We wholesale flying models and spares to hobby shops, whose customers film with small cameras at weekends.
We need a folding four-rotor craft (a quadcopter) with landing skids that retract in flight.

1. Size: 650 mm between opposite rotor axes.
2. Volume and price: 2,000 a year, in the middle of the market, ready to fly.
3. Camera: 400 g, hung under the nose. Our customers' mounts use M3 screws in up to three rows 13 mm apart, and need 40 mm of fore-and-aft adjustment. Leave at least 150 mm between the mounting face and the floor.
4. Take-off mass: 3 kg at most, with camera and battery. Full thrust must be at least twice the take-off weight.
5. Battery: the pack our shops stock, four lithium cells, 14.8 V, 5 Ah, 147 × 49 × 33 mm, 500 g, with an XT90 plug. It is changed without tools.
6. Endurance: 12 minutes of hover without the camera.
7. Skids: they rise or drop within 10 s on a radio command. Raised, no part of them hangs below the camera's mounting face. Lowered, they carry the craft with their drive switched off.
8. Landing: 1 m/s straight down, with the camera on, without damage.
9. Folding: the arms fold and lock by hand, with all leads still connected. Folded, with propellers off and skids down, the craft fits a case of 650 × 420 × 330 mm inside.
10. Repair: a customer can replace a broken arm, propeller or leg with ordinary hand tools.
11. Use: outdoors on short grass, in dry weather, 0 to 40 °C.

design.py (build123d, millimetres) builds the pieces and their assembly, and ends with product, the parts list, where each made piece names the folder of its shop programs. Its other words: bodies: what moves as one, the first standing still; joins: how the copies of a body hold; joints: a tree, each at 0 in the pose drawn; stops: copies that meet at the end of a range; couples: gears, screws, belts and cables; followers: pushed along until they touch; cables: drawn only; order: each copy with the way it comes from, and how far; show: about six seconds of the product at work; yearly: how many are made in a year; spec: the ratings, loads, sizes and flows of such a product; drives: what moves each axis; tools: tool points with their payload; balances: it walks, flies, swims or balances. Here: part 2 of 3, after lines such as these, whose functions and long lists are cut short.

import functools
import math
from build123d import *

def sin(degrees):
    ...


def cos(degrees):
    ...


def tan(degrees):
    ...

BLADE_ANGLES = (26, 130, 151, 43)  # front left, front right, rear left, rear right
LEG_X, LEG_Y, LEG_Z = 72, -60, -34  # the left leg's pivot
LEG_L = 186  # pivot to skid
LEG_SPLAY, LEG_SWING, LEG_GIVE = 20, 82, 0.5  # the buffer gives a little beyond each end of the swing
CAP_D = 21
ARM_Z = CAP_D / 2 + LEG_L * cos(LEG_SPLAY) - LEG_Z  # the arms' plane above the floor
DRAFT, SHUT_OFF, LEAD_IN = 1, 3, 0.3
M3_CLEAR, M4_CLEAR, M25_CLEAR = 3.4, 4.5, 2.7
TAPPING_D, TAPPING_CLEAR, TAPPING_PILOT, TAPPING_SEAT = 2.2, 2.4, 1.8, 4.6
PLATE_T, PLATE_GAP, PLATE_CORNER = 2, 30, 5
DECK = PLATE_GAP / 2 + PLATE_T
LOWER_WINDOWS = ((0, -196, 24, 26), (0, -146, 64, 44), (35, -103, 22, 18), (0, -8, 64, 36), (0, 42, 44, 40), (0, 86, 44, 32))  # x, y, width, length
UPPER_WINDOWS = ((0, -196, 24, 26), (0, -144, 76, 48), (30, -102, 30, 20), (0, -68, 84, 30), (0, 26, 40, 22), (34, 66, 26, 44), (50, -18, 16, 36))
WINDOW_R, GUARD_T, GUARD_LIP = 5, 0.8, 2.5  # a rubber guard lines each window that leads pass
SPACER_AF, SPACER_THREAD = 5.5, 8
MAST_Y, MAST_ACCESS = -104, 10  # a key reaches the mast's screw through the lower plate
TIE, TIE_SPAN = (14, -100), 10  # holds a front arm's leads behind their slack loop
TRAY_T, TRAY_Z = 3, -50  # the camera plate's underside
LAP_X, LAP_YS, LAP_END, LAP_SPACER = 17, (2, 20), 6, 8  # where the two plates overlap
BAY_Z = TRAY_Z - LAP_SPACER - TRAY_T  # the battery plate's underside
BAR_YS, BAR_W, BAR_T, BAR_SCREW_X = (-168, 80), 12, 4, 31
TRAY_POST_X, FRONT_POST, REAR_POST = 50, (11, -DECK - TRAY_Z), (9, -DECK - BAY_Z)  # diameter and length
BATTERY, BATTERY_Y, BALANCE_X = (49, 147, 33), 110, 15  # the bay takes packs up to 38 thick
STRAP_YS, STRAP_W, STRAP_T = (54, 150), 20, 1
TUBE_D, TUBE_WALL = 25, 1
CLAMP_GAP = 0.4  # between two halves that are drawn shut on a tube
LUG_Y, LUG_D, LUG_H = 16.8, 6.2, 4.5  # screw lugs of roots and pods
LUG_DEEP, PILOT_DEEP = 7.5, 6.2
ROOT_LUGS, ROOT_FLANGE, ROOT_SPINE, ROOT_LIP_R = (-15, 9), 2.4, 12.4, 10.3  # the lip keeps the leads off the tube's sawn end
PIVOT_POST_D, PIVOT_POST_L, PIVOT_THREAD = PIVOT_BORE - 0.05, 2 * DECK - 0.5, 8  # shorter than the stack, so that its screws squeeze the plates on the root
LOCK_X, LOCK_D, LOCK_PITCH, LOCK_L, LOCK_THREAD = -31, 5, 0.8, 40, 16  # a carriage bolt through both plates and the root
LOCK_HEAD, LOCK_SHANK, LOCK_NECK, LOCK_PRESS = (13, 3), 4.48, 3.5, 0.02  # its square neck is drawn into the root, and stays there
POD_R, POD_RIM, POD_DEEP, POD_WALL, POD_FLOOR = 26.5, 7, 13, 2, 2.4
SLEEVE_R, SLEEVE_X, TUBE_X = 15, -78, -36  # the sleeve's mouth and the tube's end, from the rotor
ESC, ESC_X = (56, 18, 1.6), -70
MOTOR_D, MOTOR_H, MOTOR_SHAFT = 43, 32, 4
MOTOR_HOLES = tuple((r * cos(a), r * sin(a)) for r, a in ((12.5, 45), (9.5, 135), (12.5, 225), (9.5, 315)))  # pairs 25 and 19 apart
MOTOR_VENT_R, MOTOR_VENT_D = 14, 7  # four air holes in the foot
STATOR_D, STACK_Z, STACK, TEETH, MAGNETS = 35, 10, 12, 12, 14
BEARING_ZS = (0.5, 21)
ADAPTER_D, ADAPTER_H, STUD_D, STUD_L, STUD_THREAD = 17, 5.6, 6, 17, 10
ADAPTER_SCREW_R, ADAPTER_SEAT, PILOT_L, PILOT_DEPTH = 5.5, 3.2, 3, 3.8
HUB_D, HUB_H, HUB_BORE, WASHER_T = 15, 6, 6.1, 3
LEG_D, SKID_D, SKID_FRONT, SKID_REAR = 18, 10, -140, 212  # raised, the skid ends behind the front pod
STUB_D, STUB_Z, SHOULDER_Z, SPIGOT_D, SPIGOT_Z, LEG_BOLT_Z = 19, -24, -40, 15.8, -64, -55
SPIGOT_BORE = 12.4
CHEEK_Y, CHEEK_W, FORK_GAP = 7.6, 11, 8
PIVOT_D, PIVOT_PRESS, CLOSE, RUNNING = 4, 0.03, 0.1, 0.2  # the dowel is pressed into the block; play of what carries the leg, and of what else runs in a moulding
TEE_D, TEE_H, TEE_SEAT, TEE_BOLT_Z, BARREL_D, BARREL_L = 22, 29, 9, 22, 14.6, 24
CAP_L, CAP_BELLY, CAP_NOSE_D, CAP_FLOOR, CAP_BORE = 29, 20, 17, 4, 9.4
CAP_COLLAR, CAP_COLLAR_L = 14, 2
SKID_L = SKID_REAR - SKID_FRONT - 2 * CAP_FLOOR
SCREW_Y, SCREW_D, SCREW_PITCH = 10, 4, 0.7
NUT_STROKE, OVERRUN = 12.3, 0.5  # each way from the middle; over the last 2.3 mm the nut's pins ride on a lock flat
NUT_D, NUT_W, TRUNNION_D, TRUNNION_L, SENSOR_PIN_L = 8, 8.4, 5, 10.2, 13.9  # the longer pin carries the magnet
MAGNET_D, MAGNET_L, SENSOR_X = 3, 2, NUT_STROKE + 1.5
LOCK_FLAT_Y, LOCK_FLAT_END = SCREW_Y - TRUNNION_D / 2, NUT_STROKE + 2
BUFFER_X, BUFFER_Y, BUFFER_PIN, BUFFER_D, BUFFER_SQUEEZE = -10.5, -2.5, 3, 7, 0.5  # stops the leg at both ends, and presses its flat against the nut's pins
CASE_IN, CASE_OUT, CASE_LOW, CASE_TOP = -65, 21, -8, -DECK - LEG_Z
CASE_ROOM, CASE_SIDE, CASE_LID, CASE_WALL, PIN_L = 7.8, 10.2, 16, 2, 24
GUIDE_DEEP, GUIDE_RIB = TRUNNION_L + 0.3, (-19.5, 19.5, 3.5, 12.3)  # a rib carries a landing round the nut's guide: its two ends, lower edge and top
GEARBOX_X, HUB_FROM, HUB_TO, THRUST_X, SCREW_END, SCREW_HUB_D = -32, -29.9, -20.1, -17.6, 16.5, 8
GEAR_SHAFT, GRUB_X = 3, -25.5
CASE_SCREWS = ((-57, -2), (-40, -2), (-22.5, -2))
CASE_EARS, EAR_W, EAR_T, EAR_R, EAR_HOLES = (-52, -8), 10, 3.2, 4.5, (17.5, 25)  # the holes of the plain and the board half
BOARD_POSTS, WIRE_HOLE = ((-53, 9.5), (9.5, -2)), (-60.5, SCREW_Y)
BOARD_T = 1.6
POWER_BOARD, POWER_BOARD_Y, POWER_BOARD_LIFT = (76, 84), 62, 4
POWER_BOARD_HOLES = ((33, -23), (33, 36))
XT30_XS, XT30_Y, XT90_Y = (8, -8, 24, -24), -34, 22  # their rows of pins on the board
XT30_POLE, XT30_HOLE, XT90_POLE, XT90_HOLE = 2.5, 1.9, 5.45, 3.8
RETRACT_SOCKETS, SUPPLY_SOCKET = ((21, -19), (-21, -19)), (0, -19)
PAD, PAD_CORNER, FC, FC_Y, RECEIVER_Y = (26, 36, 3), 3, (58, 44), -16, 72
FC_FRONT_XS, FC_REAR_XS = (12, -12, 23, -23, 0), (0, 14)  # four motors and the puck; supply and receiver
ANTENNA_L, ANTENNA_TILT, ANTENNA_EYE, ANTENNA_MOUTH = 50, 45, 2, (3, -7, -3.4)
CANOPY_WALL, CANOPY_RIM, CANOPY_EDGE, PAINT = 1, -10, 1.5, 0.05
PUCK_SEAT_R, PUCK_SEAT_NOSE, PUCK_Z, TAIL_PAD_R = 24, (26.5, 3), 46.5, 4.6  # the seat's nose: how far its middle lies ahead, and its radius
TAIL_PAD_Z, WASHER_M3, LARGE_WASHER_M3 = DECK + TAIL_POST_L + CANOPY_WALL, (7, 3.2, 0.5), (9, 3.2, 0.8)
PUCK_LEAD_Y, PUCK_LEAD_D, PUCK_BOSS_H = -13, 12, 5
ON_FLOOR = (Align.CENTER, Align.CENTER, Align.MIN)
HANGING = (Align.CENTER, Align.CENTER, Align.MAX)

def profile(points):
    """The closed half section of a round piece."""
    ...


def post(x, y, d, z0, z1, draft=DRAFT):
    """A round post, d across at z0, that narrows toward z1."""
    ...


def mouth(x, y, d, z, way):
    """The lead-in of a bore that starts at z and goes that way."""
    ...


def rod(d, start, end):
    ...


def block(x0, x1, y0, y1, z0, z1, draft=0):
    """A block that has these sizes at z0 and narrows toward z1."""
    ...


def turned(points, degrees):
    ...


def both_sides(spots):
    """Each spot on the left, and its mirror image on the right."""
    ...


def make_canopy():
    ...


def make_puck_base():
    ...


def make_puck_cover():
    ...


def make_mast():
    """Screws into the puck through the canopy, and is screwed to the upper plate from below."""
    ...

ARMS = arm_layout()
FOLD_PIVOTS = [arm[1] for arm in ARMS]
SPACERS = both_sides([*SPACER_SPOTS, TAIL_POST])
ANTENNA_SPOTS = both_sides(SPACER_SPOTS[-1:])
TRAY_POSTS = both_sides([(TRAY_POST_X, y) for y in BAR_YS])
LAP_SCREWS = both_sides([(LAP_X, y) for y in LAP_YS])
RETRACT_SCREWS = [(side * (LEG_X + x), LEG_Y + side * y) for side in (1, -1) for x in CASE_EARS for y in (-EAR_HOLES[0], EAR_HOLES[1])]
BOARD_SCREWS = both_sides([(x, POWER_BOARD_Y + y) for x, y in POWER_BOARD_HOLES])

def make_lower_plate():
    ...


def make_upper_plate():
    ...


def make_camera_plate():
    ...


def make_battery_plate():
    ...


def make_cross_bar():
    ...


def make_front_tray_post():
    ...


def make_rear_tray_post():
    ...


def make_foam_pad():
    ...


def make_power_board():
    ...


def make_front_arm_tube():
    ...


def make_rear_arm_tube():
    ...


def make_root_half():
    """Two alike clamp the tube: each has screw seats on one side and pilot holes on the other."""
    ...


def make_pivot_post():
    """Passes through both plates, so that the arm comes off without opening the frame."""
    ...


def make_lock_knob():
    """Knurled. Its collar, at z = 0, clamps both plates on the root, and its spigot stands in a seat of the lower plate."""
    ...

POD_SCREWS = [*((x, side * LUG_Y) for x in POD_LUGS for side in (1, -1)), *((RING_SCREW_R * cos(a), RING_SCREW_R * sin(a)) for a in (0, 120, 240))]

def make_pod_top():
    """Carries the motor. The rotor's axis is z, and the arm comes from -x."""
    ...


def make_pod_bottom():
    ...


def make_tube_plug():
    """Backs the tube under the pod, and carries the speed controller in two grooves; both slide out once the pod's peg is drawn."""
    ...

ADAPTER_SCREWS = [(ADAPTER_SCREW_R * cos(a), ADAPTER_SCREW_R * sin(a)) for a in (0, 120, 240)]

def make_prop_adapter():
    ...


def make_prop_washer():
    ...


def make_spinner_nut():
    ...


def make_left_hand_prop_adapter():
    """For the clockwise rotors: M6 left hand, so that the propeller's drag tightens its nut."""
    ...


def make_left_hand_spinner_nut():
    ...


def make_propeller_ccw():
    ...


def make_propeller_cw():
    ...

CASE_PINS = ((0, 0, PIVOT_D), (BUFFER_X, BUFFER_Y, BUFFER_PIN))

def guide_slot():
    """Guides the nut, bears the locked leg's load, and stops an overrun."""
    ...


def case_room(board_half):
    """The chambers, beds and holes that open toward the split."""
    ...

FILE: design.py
def case_half(board_half):
    depth, hole = (CASE_LID if board_half else CASE_SIDE), EAR_HOLES[board_half]
    with BuildPart() as half:
        with BuildSketch() as side:
            Polygon((CASE_IN, CASE_LOW), (CASE_OUT, CASE_LOW), (CASE_OUT, CASE_TOP + 2), (CASE_IN, CASE_TOP + 2), align=None)
            fillet(side.vertices().group_by(Axis.Y)[0], 4)
        extrude(amount=depth, taper=DRAFT / 2)
        ears = [block(x - EAR_W / 2, x + EAR_W / 2, CASE_TOP - EAR_T, CASE_TOP + 2, CASE_ROOM + 0.5, hole + EAR_R, DRAFT / 2) for x in CASE_EARS]
        add([ear.fillet(EAR_R, ear.edges().group_by(Axis.Z)[-1].filter_by(Axis.Y)) for ear in ears])  # round, to clear the rear arm's knob
        if board_half:
            with BuildSketch(Plane.XY.offset(CASE_SIDE)) as pocket:
                Polygon((CASE_IN + CASE_WALL, CASE_LOW + CASE_WALL), (CASE_OUT - CASE_WALL, CASE_LOW + CASE_WALL), (CASE_OUT - CASE_WALL, CASE_TOP - EAR_T - 0.3),
                        (CASE_IN + CASE_WALL, CASE_TOP - EAR_T - 0.3), align=None)
                fillet(pocket.vertices(), 1.5)
            extrude(amount=CASE_LID - CASE_SIDE, taper=-DRAFT, mode=Mode.SUBTRACT)
            add([post(x, y, 5.2, CASE_SIDE - 0.5, CASE_LID) for x, y in BOARD_POSTS])
            add([post(x, y, TAPPING_PILOT, CASE_LID, CASE_LID - PILOT_DEEP, 0) for x, y in BOARD_POSTS], mode=Mode.SUBTRACT)
        add(block(*GUIDE_RIB[:3], CASE_TOP + 2, CASE_SIDE - 0.5, GUIDE_RIB[3], DRAFT))
        split(bisect_by=Plane.XZ.offset(-CASE_TOP))
        if board_half:
            extrude(Plane.XY.offset(CASE_SIDE) * guide_slot(), GUIDE_RIB[3] - CASE_SIDE, taper=-DRAFT, mode=Mode.SUBTRACT)  # open for the magnet's pin
        add([post(x, y, d + 4.4, CASE_SIDE - 0.5, PIN_L / 2 + CASE_WALL) for x, y, d in CASE_PINS])
        add([rod(M3_CLEAR, (x, CASE_TOP - EAR_T - 0.1, hole), (x, CASE_TOP, hole)) for x in CASE_EARS], mode=Mode.SUBTRACT)
        add(case_room(board_half), mode=Mode.SUBTRACT)
    return half.part


def make_retract_cover():
    return case_half(False)


def make_retract_case():
    """Lies behind the split, with the driver board as the lid of its pocket."""
    with BuildPart() as case:
        add(case_half(True))
        mirror(about=Plane.XY, mode=Mode.REPLACE)
    return case.part


RETRACT_BOARD = (CASE_IN + 0.3, CASE_OUT - 0.3, CASE_LOW + 0.3, CASE_TOP - EAR_T - 0.2)


def make_retract_board():
    x0, x1, y0, y1 = RETRACT_BOARD
    with BuildPart() as board:
        with BuildSketch():
            with Locations(((x0 + x1) / 2, (y0 + y1) / 2)):
                RectangleRounded(x1 - x0, y1 - y0, 3)
        extrude(amount=BOARD_T)
        with Locations(*BOARD_POSTS):
            Hole(TAPPING_CLEAR / 2)
    return board.part


SCREW_L, SCREW_HUB_L, SCREW_SOCKET, SCREW_THREAD = SCREW_END - HUB_FROM, HUB_TO - HUB_FROM, 8.5, 34
LEAD_SCREW_PROFILE = ((SCREW_HUB_D / 2 - 0.3, 0), (SCREW_HUB_D / 2, 0.3), (SCREW_HUB_D / 2, SCREW_HUB_L - 0.3), (SCREW_HUB_D / 2 - 0.3, SCREW_HUB_L), (SCREW_D / 2, SCREW_HUB_L),
                      (SCREW_D / 2, SCREW_L - 0.5), (SCREW_D / 2 - 0.5, SCREW_L), (0, SCREW_L))


def make_lead_screw():
    """M4, along z. Its hub is fixed on the gearmotor's flat, and bears the thrust between two walls."""
    with BuildPart() as screw:
        revolve(profile([(0, SCREW_SOCKET), (GEAR_SHAFT / 2, SCREW_SOCKET), (GEAR_SHAFT / 2, LEAD_IN), (GEAR_SHAFT / 2 + LEAD_IN, 0), *LEAD_SCREW_PROFILE]), Axis.Z)
        add(rod(2, (0, 0, GRUB_X - HUB_FROM), (0, SCREW_HUB_D, GRUB_X - HUB_FROM)), mode=Mode.SUBTRACT)
    return screw.part


def nut_half(length):
    return ((NUT_D / 2, NUT_W / 2 - 0.3), (NUT_D / 2 - 0.3, NUT_W / 2), (TRUNNION_D / 2, NUT_W / 2), (TRUNNION_D / 2, length - LEAD_IN), (TRUNNION_D / 2 - LEAD_IN, length))


NUT_PROFILE = (*((r, -z) for r, z in nut_half(SENSOR_PIN_L)[::-1]), *nut_half(TRUNNION_L))


def make_trunnion_nut():
    """Its pins swing and lock the fork, and the longer one carries a magnet through the case, past the board's two Hall sensors."""
    pocket, floor = (MAGNET_D + CLOSE) / 2, MAGNET_L - SENSOR_PIN_L
    with BuildPart() as nut:
        revolve(profile([(0, floor), (pocket, floor), (pocket, -SENSOR_PIN_L), *NUT_PROFILE, (0, TRUNNION_L)]), Axis.Z)
        add(rod(SCREW_D, (-NUT_D, 0, 0), (NUT_D, 0, 0)), mode=Mode.SUBTRACT)
    return nut.part


FORK_ANGLE = LEG_SPLAY + LEG_SWING / 2  # the fork stands upright at half stroke


def fork_gap():
    lean = (20 - STUB_Z) * tan(1.5)
    with BuildPart() as gap:
        with BuildSketch(Plane.YZ):
            Polygon((-FORK_GAP / 2, STUB_Z), (FORK_GAP / 2, STUB_Z), (FORK_GAP / 2 + lean, 20), (-FORK_GAP / 2 - lean, 20), align=None)
        extrude(amount=25, both=True)
    return gap.part


def stub_core():
    return post(0, 0, SPIGOT_BORE, SPIGOT_Z, STUB_Z - 3.5, 1.5)


def leg_down(*points):
    """Points of the case, as they lie in the block when the leg is down."""
    return turned(points, -LEG_SPLAY)


def leg_up(*points):
    return turned(points, -LEG_SPLAY - LEG_SWING)


def fork_cheek():
    """A prong for each end of the swing, and a heel. The buffer meets the heel when the leg is down, and the inner prong when it is up."""
    back, heel = (BUFFER_Y + way * (BUFFER_D / 2 - BUFFER_SQUEEZE) for way in (1, -1))
    tip = LOCK_FLAT_Y + 0.5
    with BuildSketch() as cheek:
        Polygon((-CHEEK_W / 2, STUB_Z - 1), (CHEEK_W / 2, STUB_Z - 1), (CHEEK_W / 2, -8), *leg_down((LOCK_FLAT_END, LOCK_FLAT_Y - 2), (LOCK_FLAT_END, tip), (LOCK_FLAT_END - 5, tip)),
                *leg_up((5 - LOCK_FLAT_END, tip), (-LOCK_FLAT_END, tip), (-LOCK_FLAT_END, back), (-4, back)),
                *leg_down((-3, heel), (BUFFER_X - 2, heel), (BUFFER_X - 2, heel - 2.4)), (-CHEEK_W / 2, -10.5), align=None)
        Circle(CHEEK_W / 2 + 1)
        fillet(cheek.vertices().filter_by(lambda corner: corner.Y > STUB_Z), 0.8)
    return cheek.sketch


def fork_mouth():
    """A Y. The nut's pins swing the leg in its slot, and run out on a flat that then lies along their way: that locks the leg, with no load on the screw."""
    half, lean = (TRUNNION_D + RUNNING) / 2, LEG_SWING / 2
    corner = (half, (LOCK_FLAT_Y + half * sin(lean)) / cos(lean))
    side = [(half, SCREW_Y - 0.3), corner, (half + 10 * cos(lean), corner[1] + 10 * sin(lean))]
    with BuildSketch() as opening:
        Polygon(*turned([*side, *((-x, y) for x, y in side[::-1])], -FORK_ANGLE), align=None)
        fillet(opening.vertices().sort_by_distance((0, 0, 0))[2:4], 0.5)
        with Locations(*turned([(0, side[0][1])], -FORK_ANGLE)):
            Circle(half)
    return opening.sketch


def pivot_casting():
    with BuildPart() as pivot:
        extrude(Plane.XZ * fork_cheek(), CHEEK_Y, both=True, taper=DRAFT)
        extrude(Plane.XZ * fork_mouth(), CHEEK_Y, both=True, mode=Mode.SUBTRACT)
        add(fork_gap(), mode=Mode.SUBTRACT)
        revolve(profile([(0, SPIGOT_Z), (SPIGOT_D / 2 - 0.5, SPIGOT_Z), (SPIGOT_D / 2, SPIGOT_Z + 1), (SPIGOT_D / 2, SHOULDER_Z), (STUB_D / 2, SHOULDER_Z + 0.1),
                         (STUB_D / 2, STUB_Z - 0.5), (FORK_GAP / 2, STUB_Z), (0, STUB_Z)]), Axis.Z)
        add(stub_core(), mode=Mode.SUBTRACT)
    return pivot.part


def make_pivot_block():
    with BuildPart() as pivot:
        add(pivot_casting())
        add([rod(PIVOT_D - PIVOT_PRESS, (0, -STUB_D, 0), (0, STUB_D, 0)), rod(M25_CLEAR, (-STUB_D, 0, LEG_BOLT_Z), (STUB_D, 0, LEG_BOLT_Z))], mode=Mode.SUBTRACT)
    return pivot.part


# ---- Legs

def make_leg_tube():
    with BuildPart() as tube:
        with BuildSketch(Plane.XY.offset(TEE_SEAT - LEG_L)):
            Circle(LEG_D / 2)
            Circle(LEG_D / 2 - TUBE_WALL, mode=Mode.SUBTRACT)
        extrude(amount=LEG_L - TEE_SEAT + SHOULDER_Z)
        add([rod(M25_CLEAR, (-LEG_D, 0, z), (LEG_D, 0, z)) for z in (LEG_BOLT_Z, TEE_BOLT_Z - LEG_L)], mode=Mode.SUBTRACT)
    return tube.part


def make_skid_tube():
    return ring(SKID_D, SKID_D - 2 * TUBE_WALL, SKID_L)


def tee_socket():
    """The leg's socket, which opens along +y."""
    r = LEG_D / 2 + 0.1
    with BuildPart() as socket:
        revolve(profile([(0, TEE_SEAT - 1.6), (r - 2.5, TEE_SEAT - 1.6), (r - 1.2, TEE_SEAT), (r, TEE_SEAT), (r + 0.18, TEE_H - 0.4), (r + 0.5, TEE_H), (0, TEE_H)]).rotate(Axis.X, -90), Axis.Y)
    return socket.part


def tee_moulding():
    """The skid runs along z, and the leg along +y."""
    r, end = SKID_D / 2 + 0.1, BARREL_L / 2
    with BuildPart() as tee:
        revolve(profile([(0, 0), (BARREL_D / 2 - 0.6, 0), (TEE_D / 2, TEE_SEAT), (TEE_D / 2, TEE_H - 0.5), (TEE_D / 2 - 0.5, TEE_H), (0, TEE_H)]).rotate(Axis.X, -90), Axis.Y)
        add([post(0, 0, BARREL_D, 0, way * end) for way in (1, -1)])
        add([post(0, 0, 2 * r, 0, way * (end + 1), -DRAFT / 2) for way in (1, -1)], mode=Mode.SUBTRACT)
        add([tee_socket(), *(mouth(0, 0, 2 * r + 0.2, way * end, -way) for way in (1, -1))], mode=Mode.SUBTRACT)
    return tee.part


def make_tee_fitting():
    with BuildPart() as tee:
        add(tee_moulding())
        add(rod(M25_CLEAR, (-TEE_D, TEE_BOLT_Z, 0), (TEE_D, TEE_BOLT_Z, 0)), mode=Mode.SUBTRACT)
    return tee.part


def make_skid_cap():
    """Its mouth is at z = 0."""
    r, nose = CAP_D / 2, CAP_NOSE_D / 2
    with BuildPart() as cap:
        revolve(profile([(CAP_BORE / 2 + 0.6, 0), (CAP_COLLAR / 2 - 0.2, 0), (CAP_COLLAR / 2, CAP_COLLAR_L), (r - 2.2, CAP_COLLAR_L), (r, CAP_COLLAR_L + 4, 5), (r, CAP_BELLY - 3),
                         (nose + 0.3, CAP_BELLY, 4), (nose, CAP_L - 2), (nose - 2, CAP_L, 2), (0, CAP_L), (0, CAP_L - CAP_FLOOR), (CAP_BORE / 2, CAP_L - CAP_FLOOR), (CAP_BORE / 2, 1)]), Axis.Z)
    return cap.part


# ---- Bought: fasteners

def ring(outside, bore, length):
    with BuildPart() as sleeve:
        Cylinder(outside / 2, length, align=ON_FLOOR)
        Hole(bore / 2)
    return sleeve.part


def socket_screw(d, length, head, key, top):
    with BuildPart() as screw:
        revolve(profile([(0, -length), (0.38 * d, -length), (d / 2, 0.12 * d - length), (d / 2, 0), *head, (0, top)]), Axis.Z)
        with BuildSketch(Plane.XY.offset(top)):
            RegularPolygon(key / 2, 6, major_radius=False)
        extrude(amount=-0.55 * (top or d), mode=Mode.SUBTRACT)
    return screw.part


def make_button_screw(d, length):
    """ISO 7380."""
    r, top, key = {2.5: (2.35, 1.4, 1.5), 3: (2.85, 1.65, 2)}[d]
    return socket_screw(d, length, [(r, 0), (r, 0.25), (0.62 * key, top, r)], key, top)


def make_adapter_screw():
    """ISO 4762 M2 x 6."""
    return socket_screw(2, 6, [(1.9, 0), (1.9, 1.8), (1.7, 2)], 1.5, 2)


def make_set_screw():
    """ISO 4026 M2 x 3."""
    return socket_screw(2, 3, [], 0.9, 0)


def make_tapping_screw(length):
    with BuildPart() as screw:
        revolve(profile([(0, -length), (0.2, -length), (TAPPING_D / 2, 1.8 - length), (TAPPING_D / 2, 0), (2.1, 0), (2.1, 1), (1.4, 1.8, 1.5), (0, 1.8)]), Axis.Z)
        with Locations((0, 0, 1.8)), PolarLocations(0, 2, angular_range=180):
            Box(2.2, 0.5, 2, mode=Mode.SUBTRACT)
    return screw.part


def make_lock_nut(d):
    """ISO 10511."""
    flats, hexagon, height = {2.5: (5, 2, 2.75), 3: (5.5, 2.4, 4)}[d]
    with BuildPart() as nut:
        with BuildSketch():
            RegularPolygon(flats / 2, 6, major_radius=False)
        extrude(amount=hexagon)
        add(post(0, 0, flats - 0.3, hexagon, height, 12))
        Hole(d / 2)
    return nut.part


def make_puck_insert():
    with BuildPart() as insert:
        Cylinder(2, 4, align=HANGING)
        Hole(1.5)
    return insert.part


HEXAGON_STANDOFF_MALE_M = 3  # both threads, major diameter
HEXAGON_STANDOFF_MALE_PITCH = 0.5  # thread pitch
HEXAGON_STANDOFF_MALE_L = 15  # length of the hexagon, the height that it gives
HEXAGON_STANDOFF_MALE_STUD = 6  # stud length
HEXAGON_STANDOFF_MALE_AF = 5.5  # width across flats
HEXAGON_STANDOFF_MALE_DEPTH = 6  # female thread depth


def make_hexagon_standoff_male_standoff():
    up, down = (Align.CENTER, Align.CENTER, Align.MIN), (Align.CENTER, Align.CENTER, Align.MAX)
    with BuildPart() as standoff:
        Cylinder(0.59 * HEXAGON_STANDOFF_MALE_AF, HEXAGON_STANDOFF_MALE_L, align=up)
        chamfer(standoff.edges().filter_by(GeomType.CIRCLE), 0.08 * HEXAGON_STANDOFF_MALE_AF)  # turned ends, which cut the hexagon's corners
        with BuildSketch():
            RegularPolygon(HEXAGON_STANDOFF_MALE_AF / 2, 6, major_radius=False, rotation=30)
        extrude(amount=HEXAGON_STANDOFF_MALE_L, mode=Mode.INTERSECT)
        with Locations((0, 0, HEXAGON_STANDOFF_MALE_L)):
            Cylinder(HEXAGON_STANDOFF_MALE_M / 2, HEXAGON_STANDOFF_MALE_DEPTH, align=down, mode=Mode.SUBTRACT)  # female thread, at its major diameter
        Cylinder(HEXAGON_STANDOFF_MALE_M / 2 - 0.65 * HEXAGON_STANDOFF_MALE_PITCH, 1.5 * HEXAGON_STANDOFF_MALE_PITCH, align=down)  # undercut
        with Locations((0, 0, -1.5 * HEXAGON_STANDOFF_MALE_PITCH)):
            Cylinder(HEXAGON_STANDOFF_MALE_M / 2, HEXAGON_STANDOFF_MALE_STUD - 1.5 * HEXAGON_STANDOFF_MALE_PITCH, align=down)  # stud
        chamfer(standoff.edges().group_by(Axis.Z)[0], 0.6 * HEXAGON_STANDOFF_MALE_PITCH)
    return standoff.part


def make_frame_spacer():
    with BuildPart() as spacer:
        Cylinder(0.59 * SPACER_AF, PLATE_GAP, align=ON_FLOOR)
        chamfer(spacer.edges().filter_by(GeomType.CIRCLE), 0.08 * SPACER_AF)
        with BuildSketch():
            RegularPolygon(SPACER_AF / 2, 6, major_radius=False, rotation=30)
        extrude(amount=PLATE_GAP, mode=Mode.INTERSECT)
        with Locations((0, 0, 0), (0, 0, PLATE_GAP - SPACER_THREAD)):
            Cylinder(1.5, SPACER_THREAD, align=ON_FLOOR, mode=Mode.SUBTRACT)
    return spacer.part


def make_lock_bolt():
    """DIN 603."""
    (head, height), r, plain = LOCK_HEAD, LOCK_D / 2, LOCK_THREAD - LOCK_L
    with BuildPart() as bolt:
        revolve(profile([(0, -LOCK_L), (r - 0.5, -LOCK_L), (r, 0.5 - LOCK_L), (r, plain), (LOCK_SHANK / 2, plain), (LOCK_SHANK / 2, 0), (head / 2, 0),
                         (0, height, (head ** 2 / 4 + height ** 2) / (2 * height))]), Axis.Z)
        Box(LOCK_D, LOCK_D, LOCK_NECK, align=HANGING)
    return bolt.part


def make_thumb_screw():
    with BuildPart() as screw:
        with Locations((0, 0, 6)):
            Cylinder(8, 3.5, align=ON_FLOOR)
        chamfer(screw.edges().filter_by(GeomType.CIRCLE), 0.4)
        with Locations((0, 0, 7.75)), PolarLocations(8, 30):
            Box(0.7, 0.7, 3.5, rotation=(0, 0, 45), mode=Mode.SUBTRACT)  # knurl
        Cylinder(4, 6, align=ON_FLOOR)
        Cylinder(2, 12, align=HANGING)
    return screw.part


def make_pin(d, length, edge):
    with BuildPart() as pin:
        Cylinder(d / 2, length, align=ON_FLOOR)
        chamfer(pin.edges().filter_by(GeomType.CIRCLE), edge)
    return pin.part


def make_window_guard(width, length):
    """U-section edge trim round a window, whose plate lies from z = 0 up."""
    with BuildPart() as guard:
        with BuildSketch(Plane.XY.offset(-GUARD_T), Plane.XY.offset(PLATE_T)):
            RectangleRounded(width + 2 * GUARD_LIP, length + 2 * GUARD_LIP, WINDOW_R + GUARD_LIP)
        extrude(amount=GUARD_T)
        with BuildSketch():
            RectangleRounded(width, length, WINDOW_R)
        extrude(amount=PLATE_T)
        with BuildSketch(Plane.XY.offset(-GUARD_T)):
            RectangleRounded(width - 2 * GUARD_T, length - 2 * GUARD_T, WINDOW_R - GUARD_T)
        extrude(amount=PLATE_T + 2 * GUARD_T, mode=Mode.SUBTRACT)
    return guard.part


def make_cable_tie():
    """Drawn closed through two holes of a plate, whose underside is z = 0, round three leads that lie on it."""
    width, height = TIE_SPAN - 1, PLATE_T + 3
    with BuildPart() as tie:
        with BuildSketch(Plane.XZ):
            with Locations((0, height / 2)):
                RectangleRounded(width + 2, height + 2, 1.8)
                RectangleRounded(width, height, 0.8, mode=Mode.SUBTRACT)
        extrude(amount=1.25, both=True)
        Box(5, 4.7, 3.6, align=HANGING)
    return tie.part


# ---- Bought: the outrunner, standing on z = 0 with its leads toward -x

TUBE_R, YOKE_R, RING_R = 6, 8.5, MOTOR_D / 2 - 1.5


def make_motor_base():
    with BuildPart() as base:
        revolve(profile([(4.5, 0), (RING_R - 1, 0), (MOTOR_D / 2, 2.5), (MOTOR_D / 2, 5), (RING_R, 5), (RING_R - 2, 4), (TUBE_R + 1, 4), (TUBE_R + 1, STACK_Z), (TUBE_R, STACK_Z),
                         (TUBE_R, BEARING_ZS[1] + 4), (4.5, BEARING_ZS[1] + 4), (4.5, BEARING_ZS[1]), (3.8, BEARING_ZS[1]), (3.8, BEARING_ZS[0] + 4), (4.5, BEARING_ZS[0] + 4)]), Axis.Z)
        with PolarLocations(MOTOR_VENT_R, 4):
            Cylinder(MOTOR_VENT_D / 2, 10, mode=Mode.SUBTRACT)
        add(block(-MOTOR_D, -14, -4.5, 4.5, 1, 6), mode=Mode.SUBTRACT)
        add([post(x, y, 3, 0, 5, 0) for x, y in MOTOR_HOLES], mode=Mode.SUBTRACT)
    return base.part


@functools.cache
def make_motor_stator():
    with BuildPart() as stator:
        with BuildSketch(Plane.XY.offset(STACK_Z)):
            Circle(STATOR_D / 2)
            Circle(STATOR_D / 2 - 1.2, mode=Mode.SUBTRACT)
            with PolarLocations(STATOR_D / 2, TEETH, 180 / TEETH):
                Rectangle(4, 1.8, mode=Mode.SUBTRACT)
            with PolarLocations((YOKE_R + STATOR_D / 2) / 2 - 0.6, TEETH):
                Rectangle(STATOR_D / 2 - YOKE_R, 2.4)
            Circle(YOKE_R)
            Circle(TUBE_R, mode=Mode.SUBTRACT)
        extrude(amount=STACK)
    return stator.part


def make_motor_winding():
    ends = [Plane((r, 0, STACK_Z + STACK / 2), x_dir=(0, 1, 0), z_dir=(1, 0, 0)) for r in (YOKE_R + 0.6, STATOR_D / 2 - 2)]
    with BuildPart() as coil:
        for end, width, over in zip(ends, (4.4, 7.4), (2.2, 3.2)):
            with BuildSketch(end):
                RectangleRounded(width, STACK + 2 * over, width / 2 - 0.4)
        loft()
        add(block(0, STATOR_D, -1.2, 1.2, STACK_Z, STACK_Z + STACK), mode=Mode.SUBTRACT)
    with BuildPart() as winding:
        with PolarLocations(0, TEETH):
            add(coil.part)
        with Locations((0, 0, STACK_Z - 3.6)):
            add(ring(28, 23, 1.6))  # the phases' links
    return winding.part


def make_motor_magnets():
    with BuildPart() as magnets:
        with BuildSketch(Plane.XY.offset(STACK_Z - 0.5)):
            Circle(RING_R)
            Circle(STATOR_D / 2 + 0.35, mode=Mode.SUBTRACT)
            with PolarLocations(RING_R - 1.9, MAGNETS):
                Rectangle(3, 1.6, mode=Mode.SUBTRACT)
        extrude(amount=STACK + 1)
    return magnets.part


def make_motor_bell():
    eave = MOTOR_H - 4.5
    with BuildPart() as bell:
        revolve(profile([(RING_R, 5.6), (MOTOR_D / 2, 5.6), (MOTOR_D / 2, eave - 0.5), (MOTOR_D / 2 - 0.8, eave + 0.4), (ADAPTER_D / 2 + 0.5, MOTOR_H), (MOTOR_SHAFT / 2, MOTOR_H),
                         (MOTOR_SHAFT / 2, BEARING_ZS[1] + 4), (2.8, BEARING_ZS[1] + 4), (2.8, eave - 1), (ADAPTER_D / 2 - 0.5, eave - 1), (ADAPTER_D / 2 + 1, MOTOR_H - 2), (RING_R, eave - 1.2)]), Axis.Z)
        with BuildSketch(Plane.XY.offset(eave - 1.5)) as windows:
            Circle(RING_R - 0.8)
            Circle(ADAPTER_D / 2 + 2, mode=Mode.SUBTRACT)
            with PolarLocations(STATOR_D / 2, 5):
                Rectangle(STATOR_D - 2, 5, mode=Mode.SUBTRACT)  # five spokes
            fillet(windows.vertices(), 2.5)
        extrude(amount=7, mode=Mode.SUBTRACT)
        add([post(x, y, 2, MOTOR_H, MOTOR_H - 4, 0) for x, y in ADAPTER_SCREWS], mode=Mode.SUBTRACT)
    return bell.part


def make_motor_shaft():
    r, seat = MOTOR_SHAFT / 2, BEARING_ZS[0]
    with BuildPart() as shaft:
        revolve(profile([(0, -1.5), (r, -1.5), (r, seat - 0.65), (1.6, seat - 0.65), (1.6, seat), (r, seat), (r, MOTOR_H + PILOT_L - 0.3), (r - 0.3, MOTOR_H + PILOT_L), (0, MOTOR_H + PILOT_L)]), Axis.Z)
    return shaft.part


def make_motor_circlip():
    with BuildPart() as clip:
        add(ring(7, 3.2, 0.6))
        add(block(0, 5, -1.3, 1.3, 0, 1), mode=Mode.SUBTRACT)
    return clip.part


# ---- Bought: the retract's gearmotor

def make_gearmotor():
    """N20; the gearbox's front lies on z = 0."""
    with BuildPart() as motor:
        add([block(-6, 6, -5, 5, 0, -1.5), block(-6, 6, -5, 5, -8, -9), post(4.9, -3.9, 2, 0, -9, 0), post(-4.9, 3.9, 2, 0, -9, 0)])
        add(post(-1.8, -1.8, 5.8, -8, -5, 0))  # a middle gear
        add(post(0, 0, 4, 0, 0.8, 0))
        add(post(0, 0, 3.06, 1, -2, 0), mode=Mode.SUBTRACT)
        with BuildSketch(Plane.XY.offset(-9)):
            Circle(6)
            Rectangle(13, 10, mode=Mode.INTERSECT)
        extrude(amount=-15)
        add([post(0, 0, 5, -24, -25, 0), *(block(x - 0.2, x + 0.2, -0.9, 0.9, -24, -27) for x in (4, -4))])  # rear bearing and terminals
    return motor.part


def make_gearmotor_shaft():
    with BuildPart() as shaft:
        add([post(0, 0, GEAR_SHAFT, -4.5, 10, 0), post(0, 0, 6.6, -4.5, -1.7, 0)])
        add(block(-2, 2, 1, 2, 1, 10), mode=Mode.SUBTRACT)
    return shaft.part


# ---- Bought: electronics, plugs and battery

def make_speed_controller():
    """Along x, with its MR30 socket for the motor toward +x."""
    length, width, t = ESC
    with BuildPart() as controller:
        Box(*ESC)
        with Locations((8, 0, t / 2)), GridLocations(8, 6.4, 3, 2):
            Box(6, 5, 1, align=ON_FLOOR)  # six transistors
        add(block(-5, 21, -6.5, 6.5, t / 2 + 1, t / 2 + 2.5))  # heat spreader
        add([block(-6, 1, -3.5, 3.5, -t / 2, -t / 2 - 1), block(6, 16, -3, 3, -t / 2, -t / 2 - 1.5)])  # processor and gate driver
        add(rod(8, (2 - length / 2, 0, t / 2 + 3.9), (16 - length / 2, 0, t / 2 + 3.9)))  # capacitor
        with Locations(PHASE_SOCKET):
            add([keyed(MR30, 0, 0, MR30_BODY), keyed(MR30, 0.7, 0, -XT30_DEEP)])
    return controller.part


MR30, MR30_BODY, MR30_PLUG_L = (11.9, 5.2), 6, 11
PHASE_SOCKET = Pos(ESC[0] / 2, 0, ESC[2] / 2) * Rot(0, 0, 90)


SIGNAL_T, SIGNAL_L, SIGNAL_DEEP, SIGNAL_WALL, SIGNAL_SOCKET_H, PLUG_GRIP = 4, 8, 5, 0.9, 7, 0.02


def signal_width(pins):
    return 2.5 * pins + 0.3


def signal_body(pins, z0, z1):
    """A JST XH plug's section, with its key."""
    return block(-signal_width(pins) / 2, signal_width(pins) / 2, -SIGNAL_T / 2, SIGNAL_T / 2, z0, z1) + block(-0.6, 0.6, 0, SIGNAL_T / 2 + 0.5, z0, z1)


def make_signal_plug(pins):
    with BuildPart() as plug:
        add([signal_body(pins, 0, SIGNAL_L), block(-2, 2, -SIGNAL_T / 2 - PLUG_GRIP, SIGNAL_T / 2 + PLUG_GRIP, 1, SIGNAL_L)])
        add(block(-signal_width(pins) / 2 - 0.8, signal_width(pins) / 2 + 0.8, -SIGNAL_T / 2, SIGNAL_T / 2, SIGNAL_L - 1, SIGNAL_L))
    return plug.part


def make_signal_socket(pins):
    with BuildPart() as socket:
        Box(signal_width(pins) + 2 * SIGNAL_WALL, SIGNAL_T + 2 * SIGNAL_WALL, SIGNAL_SOCKET_H, align=ON_FLOOR)
        add(signal_body(pins, SIGNAL_SOCKET_H - SIGNAL_DEEP, SIGNAL_SOCKET_H), mode=Mode.SUBTRACT)
    return socket.part


XT30, XT90 = (10.2, 5.2), (20.9, 10.3)
XT30_NOSE, XT30_DEEP, XT30_PLUG_L, XT90_MOUTH, XT90_DEEP, XT90_PLUG_L = 14, 5.6, 13, 24.6, 10, 23


def keyed(size, less, y0, y1):
    """An XT connector's section along y, lying on z = 0, with two corners cut off as its key."""
    w, h, cut = size[0] / 2 - less, size[1] - less, (size[1] - 2 * less) / 4
    return Solid.extrude(Face(Wire.make_polygon([(x, y0, z) for x, z in ((-w, less), (w - cut, less), (w, less + cut), (w, h - cut), (w - cut, h), (-w, h))])), (0, y1 - y0, 0))


def make_arm_socket():
    """XT30PW-F; its pins stand at y = 0 and it faces -y."""
    with BuildPart() as socket:
        add([keyed(XT30, 0, -3, XT30_DEEP - XT30_NOSE), keyed(XT30, 0.7, -3, -XT30_NOSE)])
        for x in (XT30_POLE, -XT30_POLE):
            add([block(x - 0.9, x + 0.9, -3, 0.9, 1.8, 3.4), post(x, 0, XT30_HOLE - 0.3, 2, -2.6, 0)])
    return socket.part


def make_power_plug(size, length):
    """XT30 or MR30; its mouth is at y = 0."""
    with BuildPart() as plug:
        add(keyed(size, 0, 0, -length))
        add(keyed(size, 0.7 + PLUG_GRIP, 0, -XT30_DEEP), mode=Mode.SUBTRACT)
    return plug.part


def make_battery_socket():
    """XT90PW-M; its pins stand at y = 0 and it faces +y."""
    with BuildPart() as socket:
        add(keyed(XT90, 0, 5, XT90_MOUTH))
        add(keyed(XT90, 1.2, XT90_MOUTH - XT90_DEEP, XT90_MOUTH), mode=Mode.SUBTRACT)
        for x in (XT90_POLE, -XT90_POLE):
            add([block(x - 1.9, x + 1.9, -1.9, 5, 3.4, 7), post(x, 0, XT90_HOLE - 0.3, 4, -3, 0)])
    return socket.part


def make_battery_plug():
    with BuildPart() as plug:
        add([keyed(XT90, 1.2 - PLUG_GRIP, -XT90_DEEP, 0), keyed(XT90, 0, 0, XT90_PLUG_L - XT90_DEEP)])
    return plug.part


def side_socket(x, y, z, way):
    """Where a socket lies whose mouth is at y and faces that way."""
    return Pos(x, y - way * SIGNAL_SOCKET_H, z + SIGNAL_T / 2 + SIGNAL_WALL) * Rot(-way * 90, 0, 0)


FC_SOCKETS = [*(side_socket(x, -FC[1] / 2, BOARD_T, -1) for x in FC_FRONT_XS), *(side_socket(x, FC[1] / 2, BOARD_T, 1) for x in FC_REAR_XS)]
FC_PINS = (3, 3, 3, 3, 4, 4, 3)
RECEIVER_SOCKET = side_socket(0, -PAD[1] / 2 - 5, 1, -1)


def make_flight_controller():
    with BuildPart() as controller:
        with BuildSketch():
            RectangleRounded(*FC, 2)
        extrude(amount=BOARD_T)
        chips = ((-14, -1, 14, 14, 1.4), (3, 0, 4, 4, 1), (11, -5, 5, 3, 1.2), (19, 4, 6, 7, 1.7), (11, 6, 3, 2.5, 0.9))  # processor, gyroscope, barometer, regulator, crystal
        add([block(x - w / 2, x + w / 2, y - l / 2, y + l / 2, BOARD_T, BOARD_T + h) for x, y, w, l, h in chips])
        add([place * make_signal_socket(pins) for place, pins in zip(FC_SOCKETS, FC_PINS)])
    return controller.part


def make_receiver():
    with BuildPart() as receiver:
        Box(*PAD[:2], 9, align=ON_FLOOR)
        fillet(receiver.edges().filter_by(Axis.Z), 3)
        add(RECEIVER_SOCKET * make_signal_socket(3))
    return receiver.part


ANTENNA_WAY = Vector(cos(ANTENNA_TILT), 0, -sin(ANTENNA_TILT))


def make_antenna_mount():
    """An eye that hangs from z = 0."""
    start = Vector(ANTENNA_MOUTH)
    with BuildPart() as mount:
        Cylinder(4, ANTENNA_EYE, align=HANGING)
        add([block(0, start.X + 4, start.Y + 1.2, 0, 0, -ANTENNA_EYE), block(start.X + 1, start.X + 4, start.Y + 1.2, start.Y + 3.4, 0, -6)])
        add([rod(6, start, start + ANTENNA_WAY * 12), rod(3.2, start, start + ANTENNA_WAY * ANTENNA_L)])
        add([rod(2, start - ANTENNA_WAY, start + ANTENNA_WAY * (ANTENNA_L - 1)), post(0, 0, 3.2, 0, -ANTENNA_EYE, 0)], mode=Mode.SUBTRACT)
    return mount.part


def make_satellite_module():
    with BuildPart() as module:
        Cylinder(21, 1, align=ON_FLOOR)
        add(block(-12.5, 12.5, -12.5, 12.5, 1, 3.5))  # ceramic antenna
        add([block(6, 16, -5, 5, 0, -2.2), block(-14, -11, -1.5, 1.5, 0, -1)])  # receiver and compass
    return module.part


def make_battery():
    with BuildPart() as battery:
        Box(*BATTERY, align=ON_FLOOR)
        fillet(battery.edges(), 2)
    return battery.part


def make_battery_strap():
    """Runs round the battery and its plate, whose top is z = 0."""
    width, height = BATTERY[0], BATTERY[2] + TRAY_T
    with BuildPart() as strap:
        with BuildSketch(Plane.XZ):
            with Locations((0, height / 2 - TRAY_T)):
                RectangleRounded(width + 2 * STRAP_T, height + 2 * STRAP_T, 1 + STRAP_T)
                RectangleRounded(width, height, 1, mode=Mode.SUBTRACT)
        extrude(amount=STRAP_W / 2, both=True)
    return strap.part


# ---- Where things stand

FRAME = Pos(0, 0, ARM_Z)
FLIP = Rot(180, 0, 0)
ROOTS = [FRAME * Pos(*pivot) * Rot(0, 0, angle) for _, pivot, angle, _, _ in ARMS]
PODS = [root * Pos(arm[3], 0, 0) for root, arm in zip(ROOTS, ARMS)]
MOTORS = [pod * Pos(0, 0, POD_FLOOR) for pod in PODS]
BELLS = [motor * Rot(0, 0, blade - arm[2]) for motor, blade, arm in zip(MOTORS, BLADE_ANGLES, ARMS)]
HUBS = [bell * Pos(0, 0, MOTOR_H + ADAPTER_H + HUB_H / 2) for bell in BELLS]
PIVOTS = [FRAME * Pos(side * LEG_X, LEG_Y, LEG_Z) * Rot(0, 0, 90 - side * 90) for side in (1, -1)]
CASES = [pivot * Rot(90, 0, 0) for pivot in PIVOTS]
LEGS = [pivot * Rot(0, -LEG_SPLAY, 0) for pivot in PIVOTS]
SKIDS = [Pos((leg * Pos(0, 0, -LEG_L)).position) * Rot(-90, 0, 0) for leg in LEGS]
ALONG_X = Rot(0, 90, 0)
GEARBOXES = [case * Pos(GEARBOX_X, SCREW_Y, 0) * ALONG_X for case in CASES]
LIDS = [case * Pos(0, 0, -CASE_LID - BOARD_T) for case in CASES]
LEG_BOLTS = ((LEG_BOLT_Z, LEG_D / 2), (TEE_BOLT_Z - LEG_L, TEE_D / 2))
POWER = FRAME * Pos(0, POWER_BOARD_Y, -PLATE_GAP / 2 + POWER_BOARD_LIFT)
ARM_SOCKETS = [POWER * Pos(x, XT30_Y, BOARD_T) for x in XT30_XS]
ARM_PLUGS = [socket * Pos(0, XT30_DEEP - XT30_NOSE, 0) for socket in ARM_SOCKETS]
BATTERY_PLUG = POWER * Pos(0, XT90_Y + XT90_MOUTH, BOARD_T)
BOARD_SOCKETS = [POWER * Pos(x, y, BOARD_T) for x, y in (*RETRACT_SOCKETS, SUPPLY_SOCKET)]
CONTROLLER = FRAME * Pos(0, FC_Y, DECK + PAD[2])
RECEIVER = FRAME * Pos(0, RECEIVER_Y, DECK + PAD[2])
PLUGGED = Pos(0, 0, SIGNAL_SOCKET_H - SIGNAL_DEEP)
THREE_PIN_PLUGS = [socket * PLUGGED for socket in (*(CONTROLLER * FC_SOCKETS[k] for k in (0, 1, 2, 3, 6)), RECEIVER * RECEIVER_SOCKET, *BOARD_SOCKETS[:2])]

FOUR_PIN_PLUGS = [socket * PLUGGED for socket in (CONTROLLER * FC_SOCKETS[4], CONTROLLER * FC_SOCKETS[5], BOARD_SOCKETS[2])]
PUCK = FRAME * Pos(0, MAST_Y, PUCK_Z + PAINT)
TRAY, BAY = FRAME * Pos(0, 0, TRAY_Z), FRAME * Pos(0, 0, BAY_Z)
BARS = [level * Pos(0, y, 0) for level, y in zip((TRAY, BAY), BAR_YS)]
PACK = BAY * Pos(0, BATTERY_Y, TRAY_T)
BALANCE_PLUG = PACK * Pos(BALANCE_X, BATTERY[1] / 2 - 2 - SIGNAL_L, BATTERY[2] + SIGNAL_T / 2) * Rot(90, 0, 0) * Rot(0, 180, 0)  # stowed on the pack
PIVOT_ENDS = [FRAME * Pos(x, y, 0) * turn * Pos(0, 0, DECK) for turn in (FLIP, Pos()) for x, y in FOLD_PIVOTS]
ANTENNAS = [FRAME * Pos(x, y, -DECK) * Rot(0, 0, 180 * (x < 0)) for x, y in ANTENNA_SPOTS]
GUARDED = {"Throttle lead guard": (*UPPER_WINDOWS[3], PLATE_GAP / 2), "Supply lead guard": (*UPPER_WINDOWS[4], PLATE_GAP / 2), "Antenna lead guard": (*LOWER_WINDOWS[3], -DECK),
           "Retract lead guard": (-LOWER_WINDOWS[2][0], *LOWER_WINDOWS[2][1:], -DECK)}
GUARD_PLACES = [FRAME * Pos(x, y, z) for x, y, _, _, z in GUARDED.values()]

if __name__ == "__main__":
    short_screw, frame_screw, medium_screw, long_screw, lap_screw = (make_button_screw(3, length) for length in (6, 8, 10, 12, 20))
    clamp_screw, case_screw, board_screw = (make_tapping_screw(length) for length in (9.5, 16, 6.5))
    leg_screw, tee_screw = make_button_screw(2.5, 22), make_button_screw(2.5, 25)
    m3_nut, m25_nut, adapter_screw, set_screw = make_lock_nut(3), make_lock_nut(2.5), make_adapter_screw(), make_set_screw()
    spacer, board_spacer, lap_spacer = make_frame_spacer(), ring(6, 3.2, POWER_BOARD_LIFT), ring(6, 3.2, LAP_SPACER)
    m3_washer, large_washer, cable_tie, antenna_mount = ring(*WASHER_M3), ring(*LARGE_WASHER_M3), make_cable_tie(), make_antenna_mount()
    front_post, rear_post, cross_bar, thumb_screw = make_front_tray_post(), make_rear_tray_post(), make_cross_bar(), make_thumb_screw()
    strap, foam_pad, tail_post = make_battery_strap(), make_foam_pad(), make_hexagon_standoff_male_standoff()
    front_tube, rear_tube, root_half = make_front_arm_tube(), make_rear_arm_tube(), make_root_half()
    pivot_post, lock_bolt, lock_knob = make_pivot_post(), make_lock_bolt(), make_lock_knob()
    pod_top, pod_bottom, tube_plug, speed_controller = make_pod_top(), make_pod_bottom(), make_tube_plug(), make_speed_controller()
    motor_base, stator, winding, magnets = make_motor_base(), make_motor_stator(), make_motor_winding(), make_motor_magnets()
    bell, motor_shaft, circlip, outer_ring, inner_ring = make_motor_bell(), make_motor_shaft(), make_motor_circlip(), ring(9, 5.7, 4), ring(5.6, MOTOR_SHAFT, 4)
    adapter, washer, spinner, prop_cw, prop_ccw = make_prop_adapter(), make_prop_washer(), make_spinner_nut(), make_propeller_cw(), make_propeller_ccw()
    left_adapter, left_spinner = make_left_hand_prop_adapter(), make_left_hand_spinner_nut()
    retract_case, retract_cover, retract_board = make_retract_case(), make_retract_cover(), make_retract_board()
    gearmotor, gearmotor_shaft, lead_screw, trunnion_nut = make_gearmotor(), make_gearmotor_shaft(), make_lead_screw(), make_trunnion_nut()
    pivot_block, pivot_pin, buffer_pin, magnet = make_pivot_block(), make_pin(PIVOT_D, PIN_L, 0.4), make_pin(BUFFER_PIN, PIN_L, 0.3), make_pin(MAGNET_D, MAGNET_L, 0.15)
    buffer = ring(BUFFER_D, BUFFER_PIN - 0.1, 2 * CHEEK_Y)
    leg_tube, tee, skid_tube, skid_cap = make_leg_tube(), make_tee_fitting(), make_skid_tube(), make_skid_cap()
    arm_socket, retract_socket = make_arm_socket(), make_signal_socket(3)
    arm_plug, phase_plug = make_power_plug(XT30, XT30_PLUG_L), make_power_plug(MR30, MR30_PLUG_L)
    three_pin_plug, four_pin_plug = make_signal_plug(3), make_signal_plug(4)
    throttle_guard, supply_guard, antenna_guard, retract_guard = (make_window_guard(*window[2:4]) for window in GUARDED.values())

    assembly = Compound(children=[
        FRAME * Pos(0, 0, -DECK) * make_lower_plate(),  # Lower plate-1
        FRAME * Pos(0, 0, PLATE_GAP / 2) * make_upper_plate(),  # Upper plate-1
        *[FRAME * Pos(x, y, -PLATE_GAP / 2) * spacer for x, y in SPACERS],  # Frame spacer
        *[FRAME * Pos(x, y, -DECK) * FLIP * frame_screw for x, y in SPACERS if (x, y) not in ANTENNA_SPOTS],  # Frame screw, thread lock
        *[FRAME * Pos(x, y, DECK) * frame_screw for x, y in SPACERS[:-2]],  # Frame screw, thread lock
        *[FRAME * Pos(x, y, -PLATE_GAP / 2) * frame_screw for x, y in TRAY_POSTS],  # Frame screw, thread lock
        GUARD_PLACES[0] * throttle_guard,  # Throttle lead guard-1
        GUARD_PLACES[1] * supply_guard,  # Supply lead guard-1
        GUARD_PLACES[2] * antenna_guard,  # Antenna lead guard-1
        GUARD_PLACES[3] * retract_guard,  # Retract lead guard-1
        *[FRAME * Pos(x, y, -DECK) * cable_tie for x, y in both_sides([TIE])],  # Cable tie
        *[TRAY * Pos(x, y, 0) * front_post for x, y in TRAY_POSTS[:2]],  # Front tray post
        *[BAY * Pos(x, y, 0) * rear_post for x, y in TRAY_POSTS[2:]],  # Rear tray post
        TRAY * make_camera_plate(),  # Camera plate-1
        BAY * make_battery_plate(),  # Battery plate-1
        *[bar * Pos(0, 0, -BAR_T) * cross_bar for bar in BARS],  # Cross bar
        *[bar * Pos(side * BAR_SCREW_X, 0, TRAY_T) * long_screw for bar in BARS for side in (1, -1)],  # Tray screw
        *[bar * Pos(side * BAR_SCREW_X, 0, -BAR_T) * FLIP * m3_nut for bar in BARS for side in (1, -1)],  # Lock nut
        *[bar * Pos(side * TRAY_POST_X, 0, -BAR_T) * FLIP * thumb_screw for bar in BARS for side in (1, -1)],  # Thumb screw
        *[BAY * Pos(x, y, TRAY_T) * lap_spacer for x, y in LAP_SCREWS],  # Lap spacer
        *[TRAY * Pos(x, y, TRAY_T) * lap_screw for x, y in LAP_SCREWS],  # Lap screw
        *[BAY * Pos(x, y, 0) * FLIP * m3_nut for x, y in LAP_SCREWS],  # Lock nut
        PACK * make_battery(),  # Battery-1
        BALANCE_PLUG * make_signal_plug(5),  # Balance plug-1
        *[BAY * Pos(0, y, TRAY_T) * strap for y in STRAP_YS],  # Battery strap
        *[root * front_tube for root in ROOTS[:2]],  # Front arm tube
        *[root * rear_tube for root in ROOTS[2:]],  # Rear arm tube
        *[root * turn * root_half for root in ROOTS for turn in (FLIP, Pos())],  # Root half
        *[root * turn * Pos(x, LUG_Y, LUG_H) * clamp_screw for root in ROOTS for turn in (FLIP, Pos()) for x in ROOT_LUGS],  # Root screw
        *[root * Pos(0, 0, -PIVOT_POST_L / 2) * pivot_post for root in ROOTS],  # Pivot post
        *[end * large_washer for end in PIVOT_ENDS],  # Pivot washer
        *[end * Pos(0, 0, LARGE_WASHER_M3[2]) * frame_screw for end in PIVOT_ENDS],  # Pivot screw, thread lock
        *[root * Pos(LOCK_X, 0, DECK) * lock_bolt for root in ROOTS],  # Lock bolt
        *[root * Pos(LOCK_X, 0, -DECK) * lock_knob for root in ROOTS],  # Lock knob
        *[pod * pod_top for pod in PODS],  # Pod top
        *[pod * pod_bottom for pod in PODS],  # Pod bottom
        *[pod * Pos(x, y, LUG_H) * clamp_screw for pod in PODS for x, y in POD_SCREWS],  # Pod screw
        *[pod * Pos(TUBE_X, 0, 0) * Rot(0, -90, 90) * tube_plug for pod in PODS],  # Tube plug
        *[pod * Pos(ESC_X, 0, 0) * speed_controller for pod in PODS],  # Speed controller
        *[pod * Pos(ESC_X, 0, 0) * PHASE_SOCKET * phase_plug for pod in PODS],  # Phase plug
        *[motor * motor_base for motor in MOTORS],  # Motor base
        *[motor * stator for motor in MOTORS],  # Motor stator
        *[motor * winding for motor in MOTORS],  # Motor winding
        *[motor * Pos(0, 0, z) * outer_ring for motor in MOTORS for z in BEARING_ZS],  # Motor bearing outer ring
        *[motor * Pos(0, 0, z) * inner_ring for motor in MOTORS for z in BEARING_ZS],  # Motor bearing inner ring
        *[place * bell for place in BELLS],  # Motor bell
        *[place * magnets for place in BELLS],  # Motor rotor magnets
        *[place * motor_shaft for place in BELLS],  # Motor shaft
        *[place * Pos(0, 0, BEARING_ZS[0] - 0.6) * circlip for place in BELLS],  # Motor circlip
        *[pod * Pos(x, y, CLAMP_GAP / 2) * FLIP * m3_washer for pod in PODS for x, y in MOTOR_HOLES],  # Washer
        *[pod * Pos(x, y, CLAMP_GAP / 2 - WASHER_M3[2]) * FLIP * short_screw for pod in PODS for x, y in MOTOR_HOLES],  # Motor screw, thread lock
        *[place * Pos(0, 0, MOTOR_H) * adapter for place in BELLS[1:3]],  # Prop adapter
        *[place * Pos(0, 0, MOTOR_H) * left_adapter for place in BELLS[::3]],  # Left-hand prop adapter
        *[place * Pos(x, y, MOTOR_H + ADAPTER_SEAT) * adapter_screw for place in BELLS for x, y in ADAPTER_SCREWS],  # Adapter screw, thread lock
        HUBS[0] * prop_cw,  # Front propeller CW-1
        HUBS[1] * prop_ccw,  # Front propeller CCW-1
        HUBS[2] * prop_ccw,  # Rear propeller CCW-1
        HUBS[3] * prop_cw,  # Rear propeller CW-1
        *[hub * Pos(0, 0, HUB_H / 2) * washer for hub in HUBS],  # Prop washer
        *[hub * Pos(0, 0, HUB_H / 2 + WASHER_T) * spinner for hub in HUBS[1:3]],  # Spinner nut
        *[hub * Pos(0, 0, HUB_H / 2 + WASHER_T) * left_spinner for hub in HUBS[::3]],  # Left-hand spinner nut
        *[case * retract_case for case in CASES],  # Retract case
        *[case * retract_cover for case in CASES],  # Retract cover
        *[case * Pos(x, y, CASE_SIDE) * case_screw for case in CASES for x, y in CASE_SCREWS],  # Case screw
        *[lid * retract_board for lid in LIDS],  # Retract board
        *[lid * Pos(x, y, 0) * FLIP * board_screw for lid in LIDS for x, y in BOARD_POSTS],  # Board screw
        *[place * gearmotor for place in GEARBOXES],  # Retract gearmotor
        *[place * gearmotor_shaft for place in GEARBOXES],  # Gearmotor shaft
        *[place * Pos(0, 0, HUB_FROM - GEARBOX_X) * lead_screw for place in GEARBOXES],  # Lead screw
        *[case * Pos(GRUB_X, SCREW_Y + SCREW_HUB_D / 2, 0) * Rot(-90, 0, 0) * set_screw for case in CASES],  # Set screw, thread lock
        *[case * Pos(NUT_STROKE, SCREW_Y, 0) * trunnion_nut for case in CASES],  # Trunnion nut
        *[case * Pos(NUT_STROKE, SCREW_Y, -SENSOR_PIN_L) * magnet for case in CASES],  # Magnet
        *[FRAME * Pos(x, y, -DECK - EAR_T) * FLIP * medium_screw for x, y in RETRACT_SCREWS],  # Retract screw
        *[FRAME * Pos(x, y, -PLATE_GAP / 2) * m3_nut for x, y in RETRACT_SCREWS],  # Lock nut
        *[leg * pivot_block for leg in LEGS],  # Pivot block
        *[case * Pos(0, 0, -PIN_L / 2) * pivot_pin for case in CASES],  # Pivot pin
        *[case * Pos(BUFFER_X, BUFFER_Y, -PIN_L / 2) * buffer_pin for case in CASES],  # Buffer pin
        *[case * Pos(BUFFER_X, BUFFER_Y, -CHEEK_Y) * buffer for case in CASES],  # Buffer
        *[leg * leg_tube for leg in LEGS],  # Leg tube
        *[leg * Pos(0, 0, -LEG_L) * Rot(90, 0, 0) * tee for leg in LEGS],  # Tee fitting
        *[leg * Pos(LEG_D / 2, 0, LEG_BOLT_Z) * ALONG_X * leg_screw for leg in LEGS],  # Leg screw
        *[leg * Pos(TEE_D / 2, 0, TEE_BOLT_Z - LEG_L) * ALONG_X * tee_screw for leg in LEGS],  # Tee screw
        *[leg * Pos(-r, 0, z) * Rot(0, -90, 0) * m25_nut for leg in LEGS for z, r in LEG_BOLTS],  # Leg nut
        *[skid * Pos(0, 0, SKID_FRONT + CAP_FLOOR) * skid_tube for skid in SKIDS],  # Skid tube
        *[skid * end * skid_cap for skid in SKIDS for end in (Pos(0, 0, SKID_FRONT + CAP_L) * FLIP, Pos(0, 0, SKID_REAR - CAP_L))],  # Skid cap
        POWER * make_power_board(),  # Power board-1
        *[FRAME * Pos(x, y, -PLATE_GAP / 2) * board_spacer for x, y in BOARD_SCREWS],  # Board spacer
        *[FRAME * Pos(x, y, -DECK) * FLIP * long_screw for x, y in BOARD_SCREWS],  # Power board screw
        *[POWER * Pos(x, y, BOARD_T) * m3_nut for x, y in both_sides(POWER_BOARD_HOLES)],  # Lock nut
        *[place * arm_socket for place in ARM_SOCKETS],  # Arm socket
        *[place * arm_plug for place in ARM_PLUGS],  # Arm plug
        POWER * Pos(0, XT90_Y, BOARD_T) * make_battery_socket(),  # Battery socket-1
        BATTERY_PLUG * make_battery_plug(),  # Battery plug-1
        *[place * retract_socket for place in BOARD_SOCKETS[:2]],  # Retract socket
        BOARD_SOCKETS[2] * make_signal_socket(4),  # Supply socket-1
        *[place * three_pin_plug for place in THREE_PIN_PLUGS],  # Signal plug
        *[place * four_pin_plug for place in FOUR_PIN_PLUGS],  # Bus plug
        *[place * Pos(0, 0, -PAD[2]) * foam_pad for place in (CONTROLLER, RECEIVER)],  # Foam pad
        CONTROLLER * make_flight_controller(),  # Flight controller-1
        RECEIVER * make_receiver(),  # Radio receiver-1
        *[place * antenna_mount for place in ANTENNAS],  # Antenna mount
        *[place * Pos(0, 0, -ANTENNA_EYE) * FLIP * medium_screw for place in ANTENNAS],  # Antenna screw, thread lock
        FRAME * make_canopy(),  # Canopy-1
        *[FRAME * Pos(x, y, DECK) * tail_post for x, y in SPACERS[-2:]],  # Tail post, thread lock
        *[FRAME * Pos(x, y, TAIL_PAD_Z + PAINT) * m3_washer for x, y in SPACERS[-2:]],  # Washer
        *[FRAME * Pos(x, y, TAIL_PAD_Z + PAINT + WASHER_M3[2]) * short_screw for x, y in SPACERS[-2:]],  # Canopy screw, nylon patch
        FRAME * Pos(0, MAST_Y, DECK) * make_mast(),  # Mast-1
        FRAME * Pos(0, MAST_Y, PLATE_GAP / 2) * FLIP * frame_screw,  # Mast screw, nylon patch-1
        PUCK * make_puck_base(),  # Puck base-1
        PUCK * Pos(0, 0, PUCK_BOSS_H) * make_puck_insert(),  # Puck insert-1
        PUCK * Pos(0, 0, PUCK_BOSS_H) * make_satellite_module(),  # Satellite module-1
        PUCK * make_puck_cover(),  # Puck cover-1
    ])


# ---- The product

def made(folder, material, finish, **more):
    return {"folder": folder, "material": material, "finish": finish, **more}


def bought(name, material, finish, grams, **more):
    return {"bought": name, "material": material, "finish": finish, "grams": grams, **more}


def fastener(name):
    return {"bought": name, "finish": "blackened steel"}


def thread(d, pitch, start, end, male=False):
    return {"male": male, "d": d, "pitch": pitch, "from": list(start), "to": list(end)}


def copies(name, count=1, k=0):
    """The k-th lot of so many copies."""
    return [f"{name}-{k * count + n + 1}" for n in range(count)]


def xyz(vector):
    return [round(c, 3) for c in Vector(vector)]


def spot(place, *point):
    return xyz((place * Pos(*point)).position)


def heading(place, *way):
    return xyz((place * Pos(*way)).position - place.position)


CARBON = "phenolic laminate"
NYLON, ALLOY, STEEL = "PA6-GF30", "aluminium 6061-T6", "stainless steel 303"
BLACK, CARBON_GREY, ORANGE, ANODISED = "black plastic", "#26272a plastic", "#ff6410 plastic", "black anodised"
MOTOR = "brushless outrunner motor 3512, 520 rpm/V, 14.8 V 300 W, with two 684ZZ bearings"
GEARMOTOR = "micro metal gear motor N20, high-power winding, 6 V 2 W, 300 rpm, stall 0.16 N m at 1.6 A"
PACK_NAME = "lithium-polymer battery pack 4S 14.8 V 5000 mAh 30C, 147 x 49 x 33, bare cells, with JST XH balance lead"
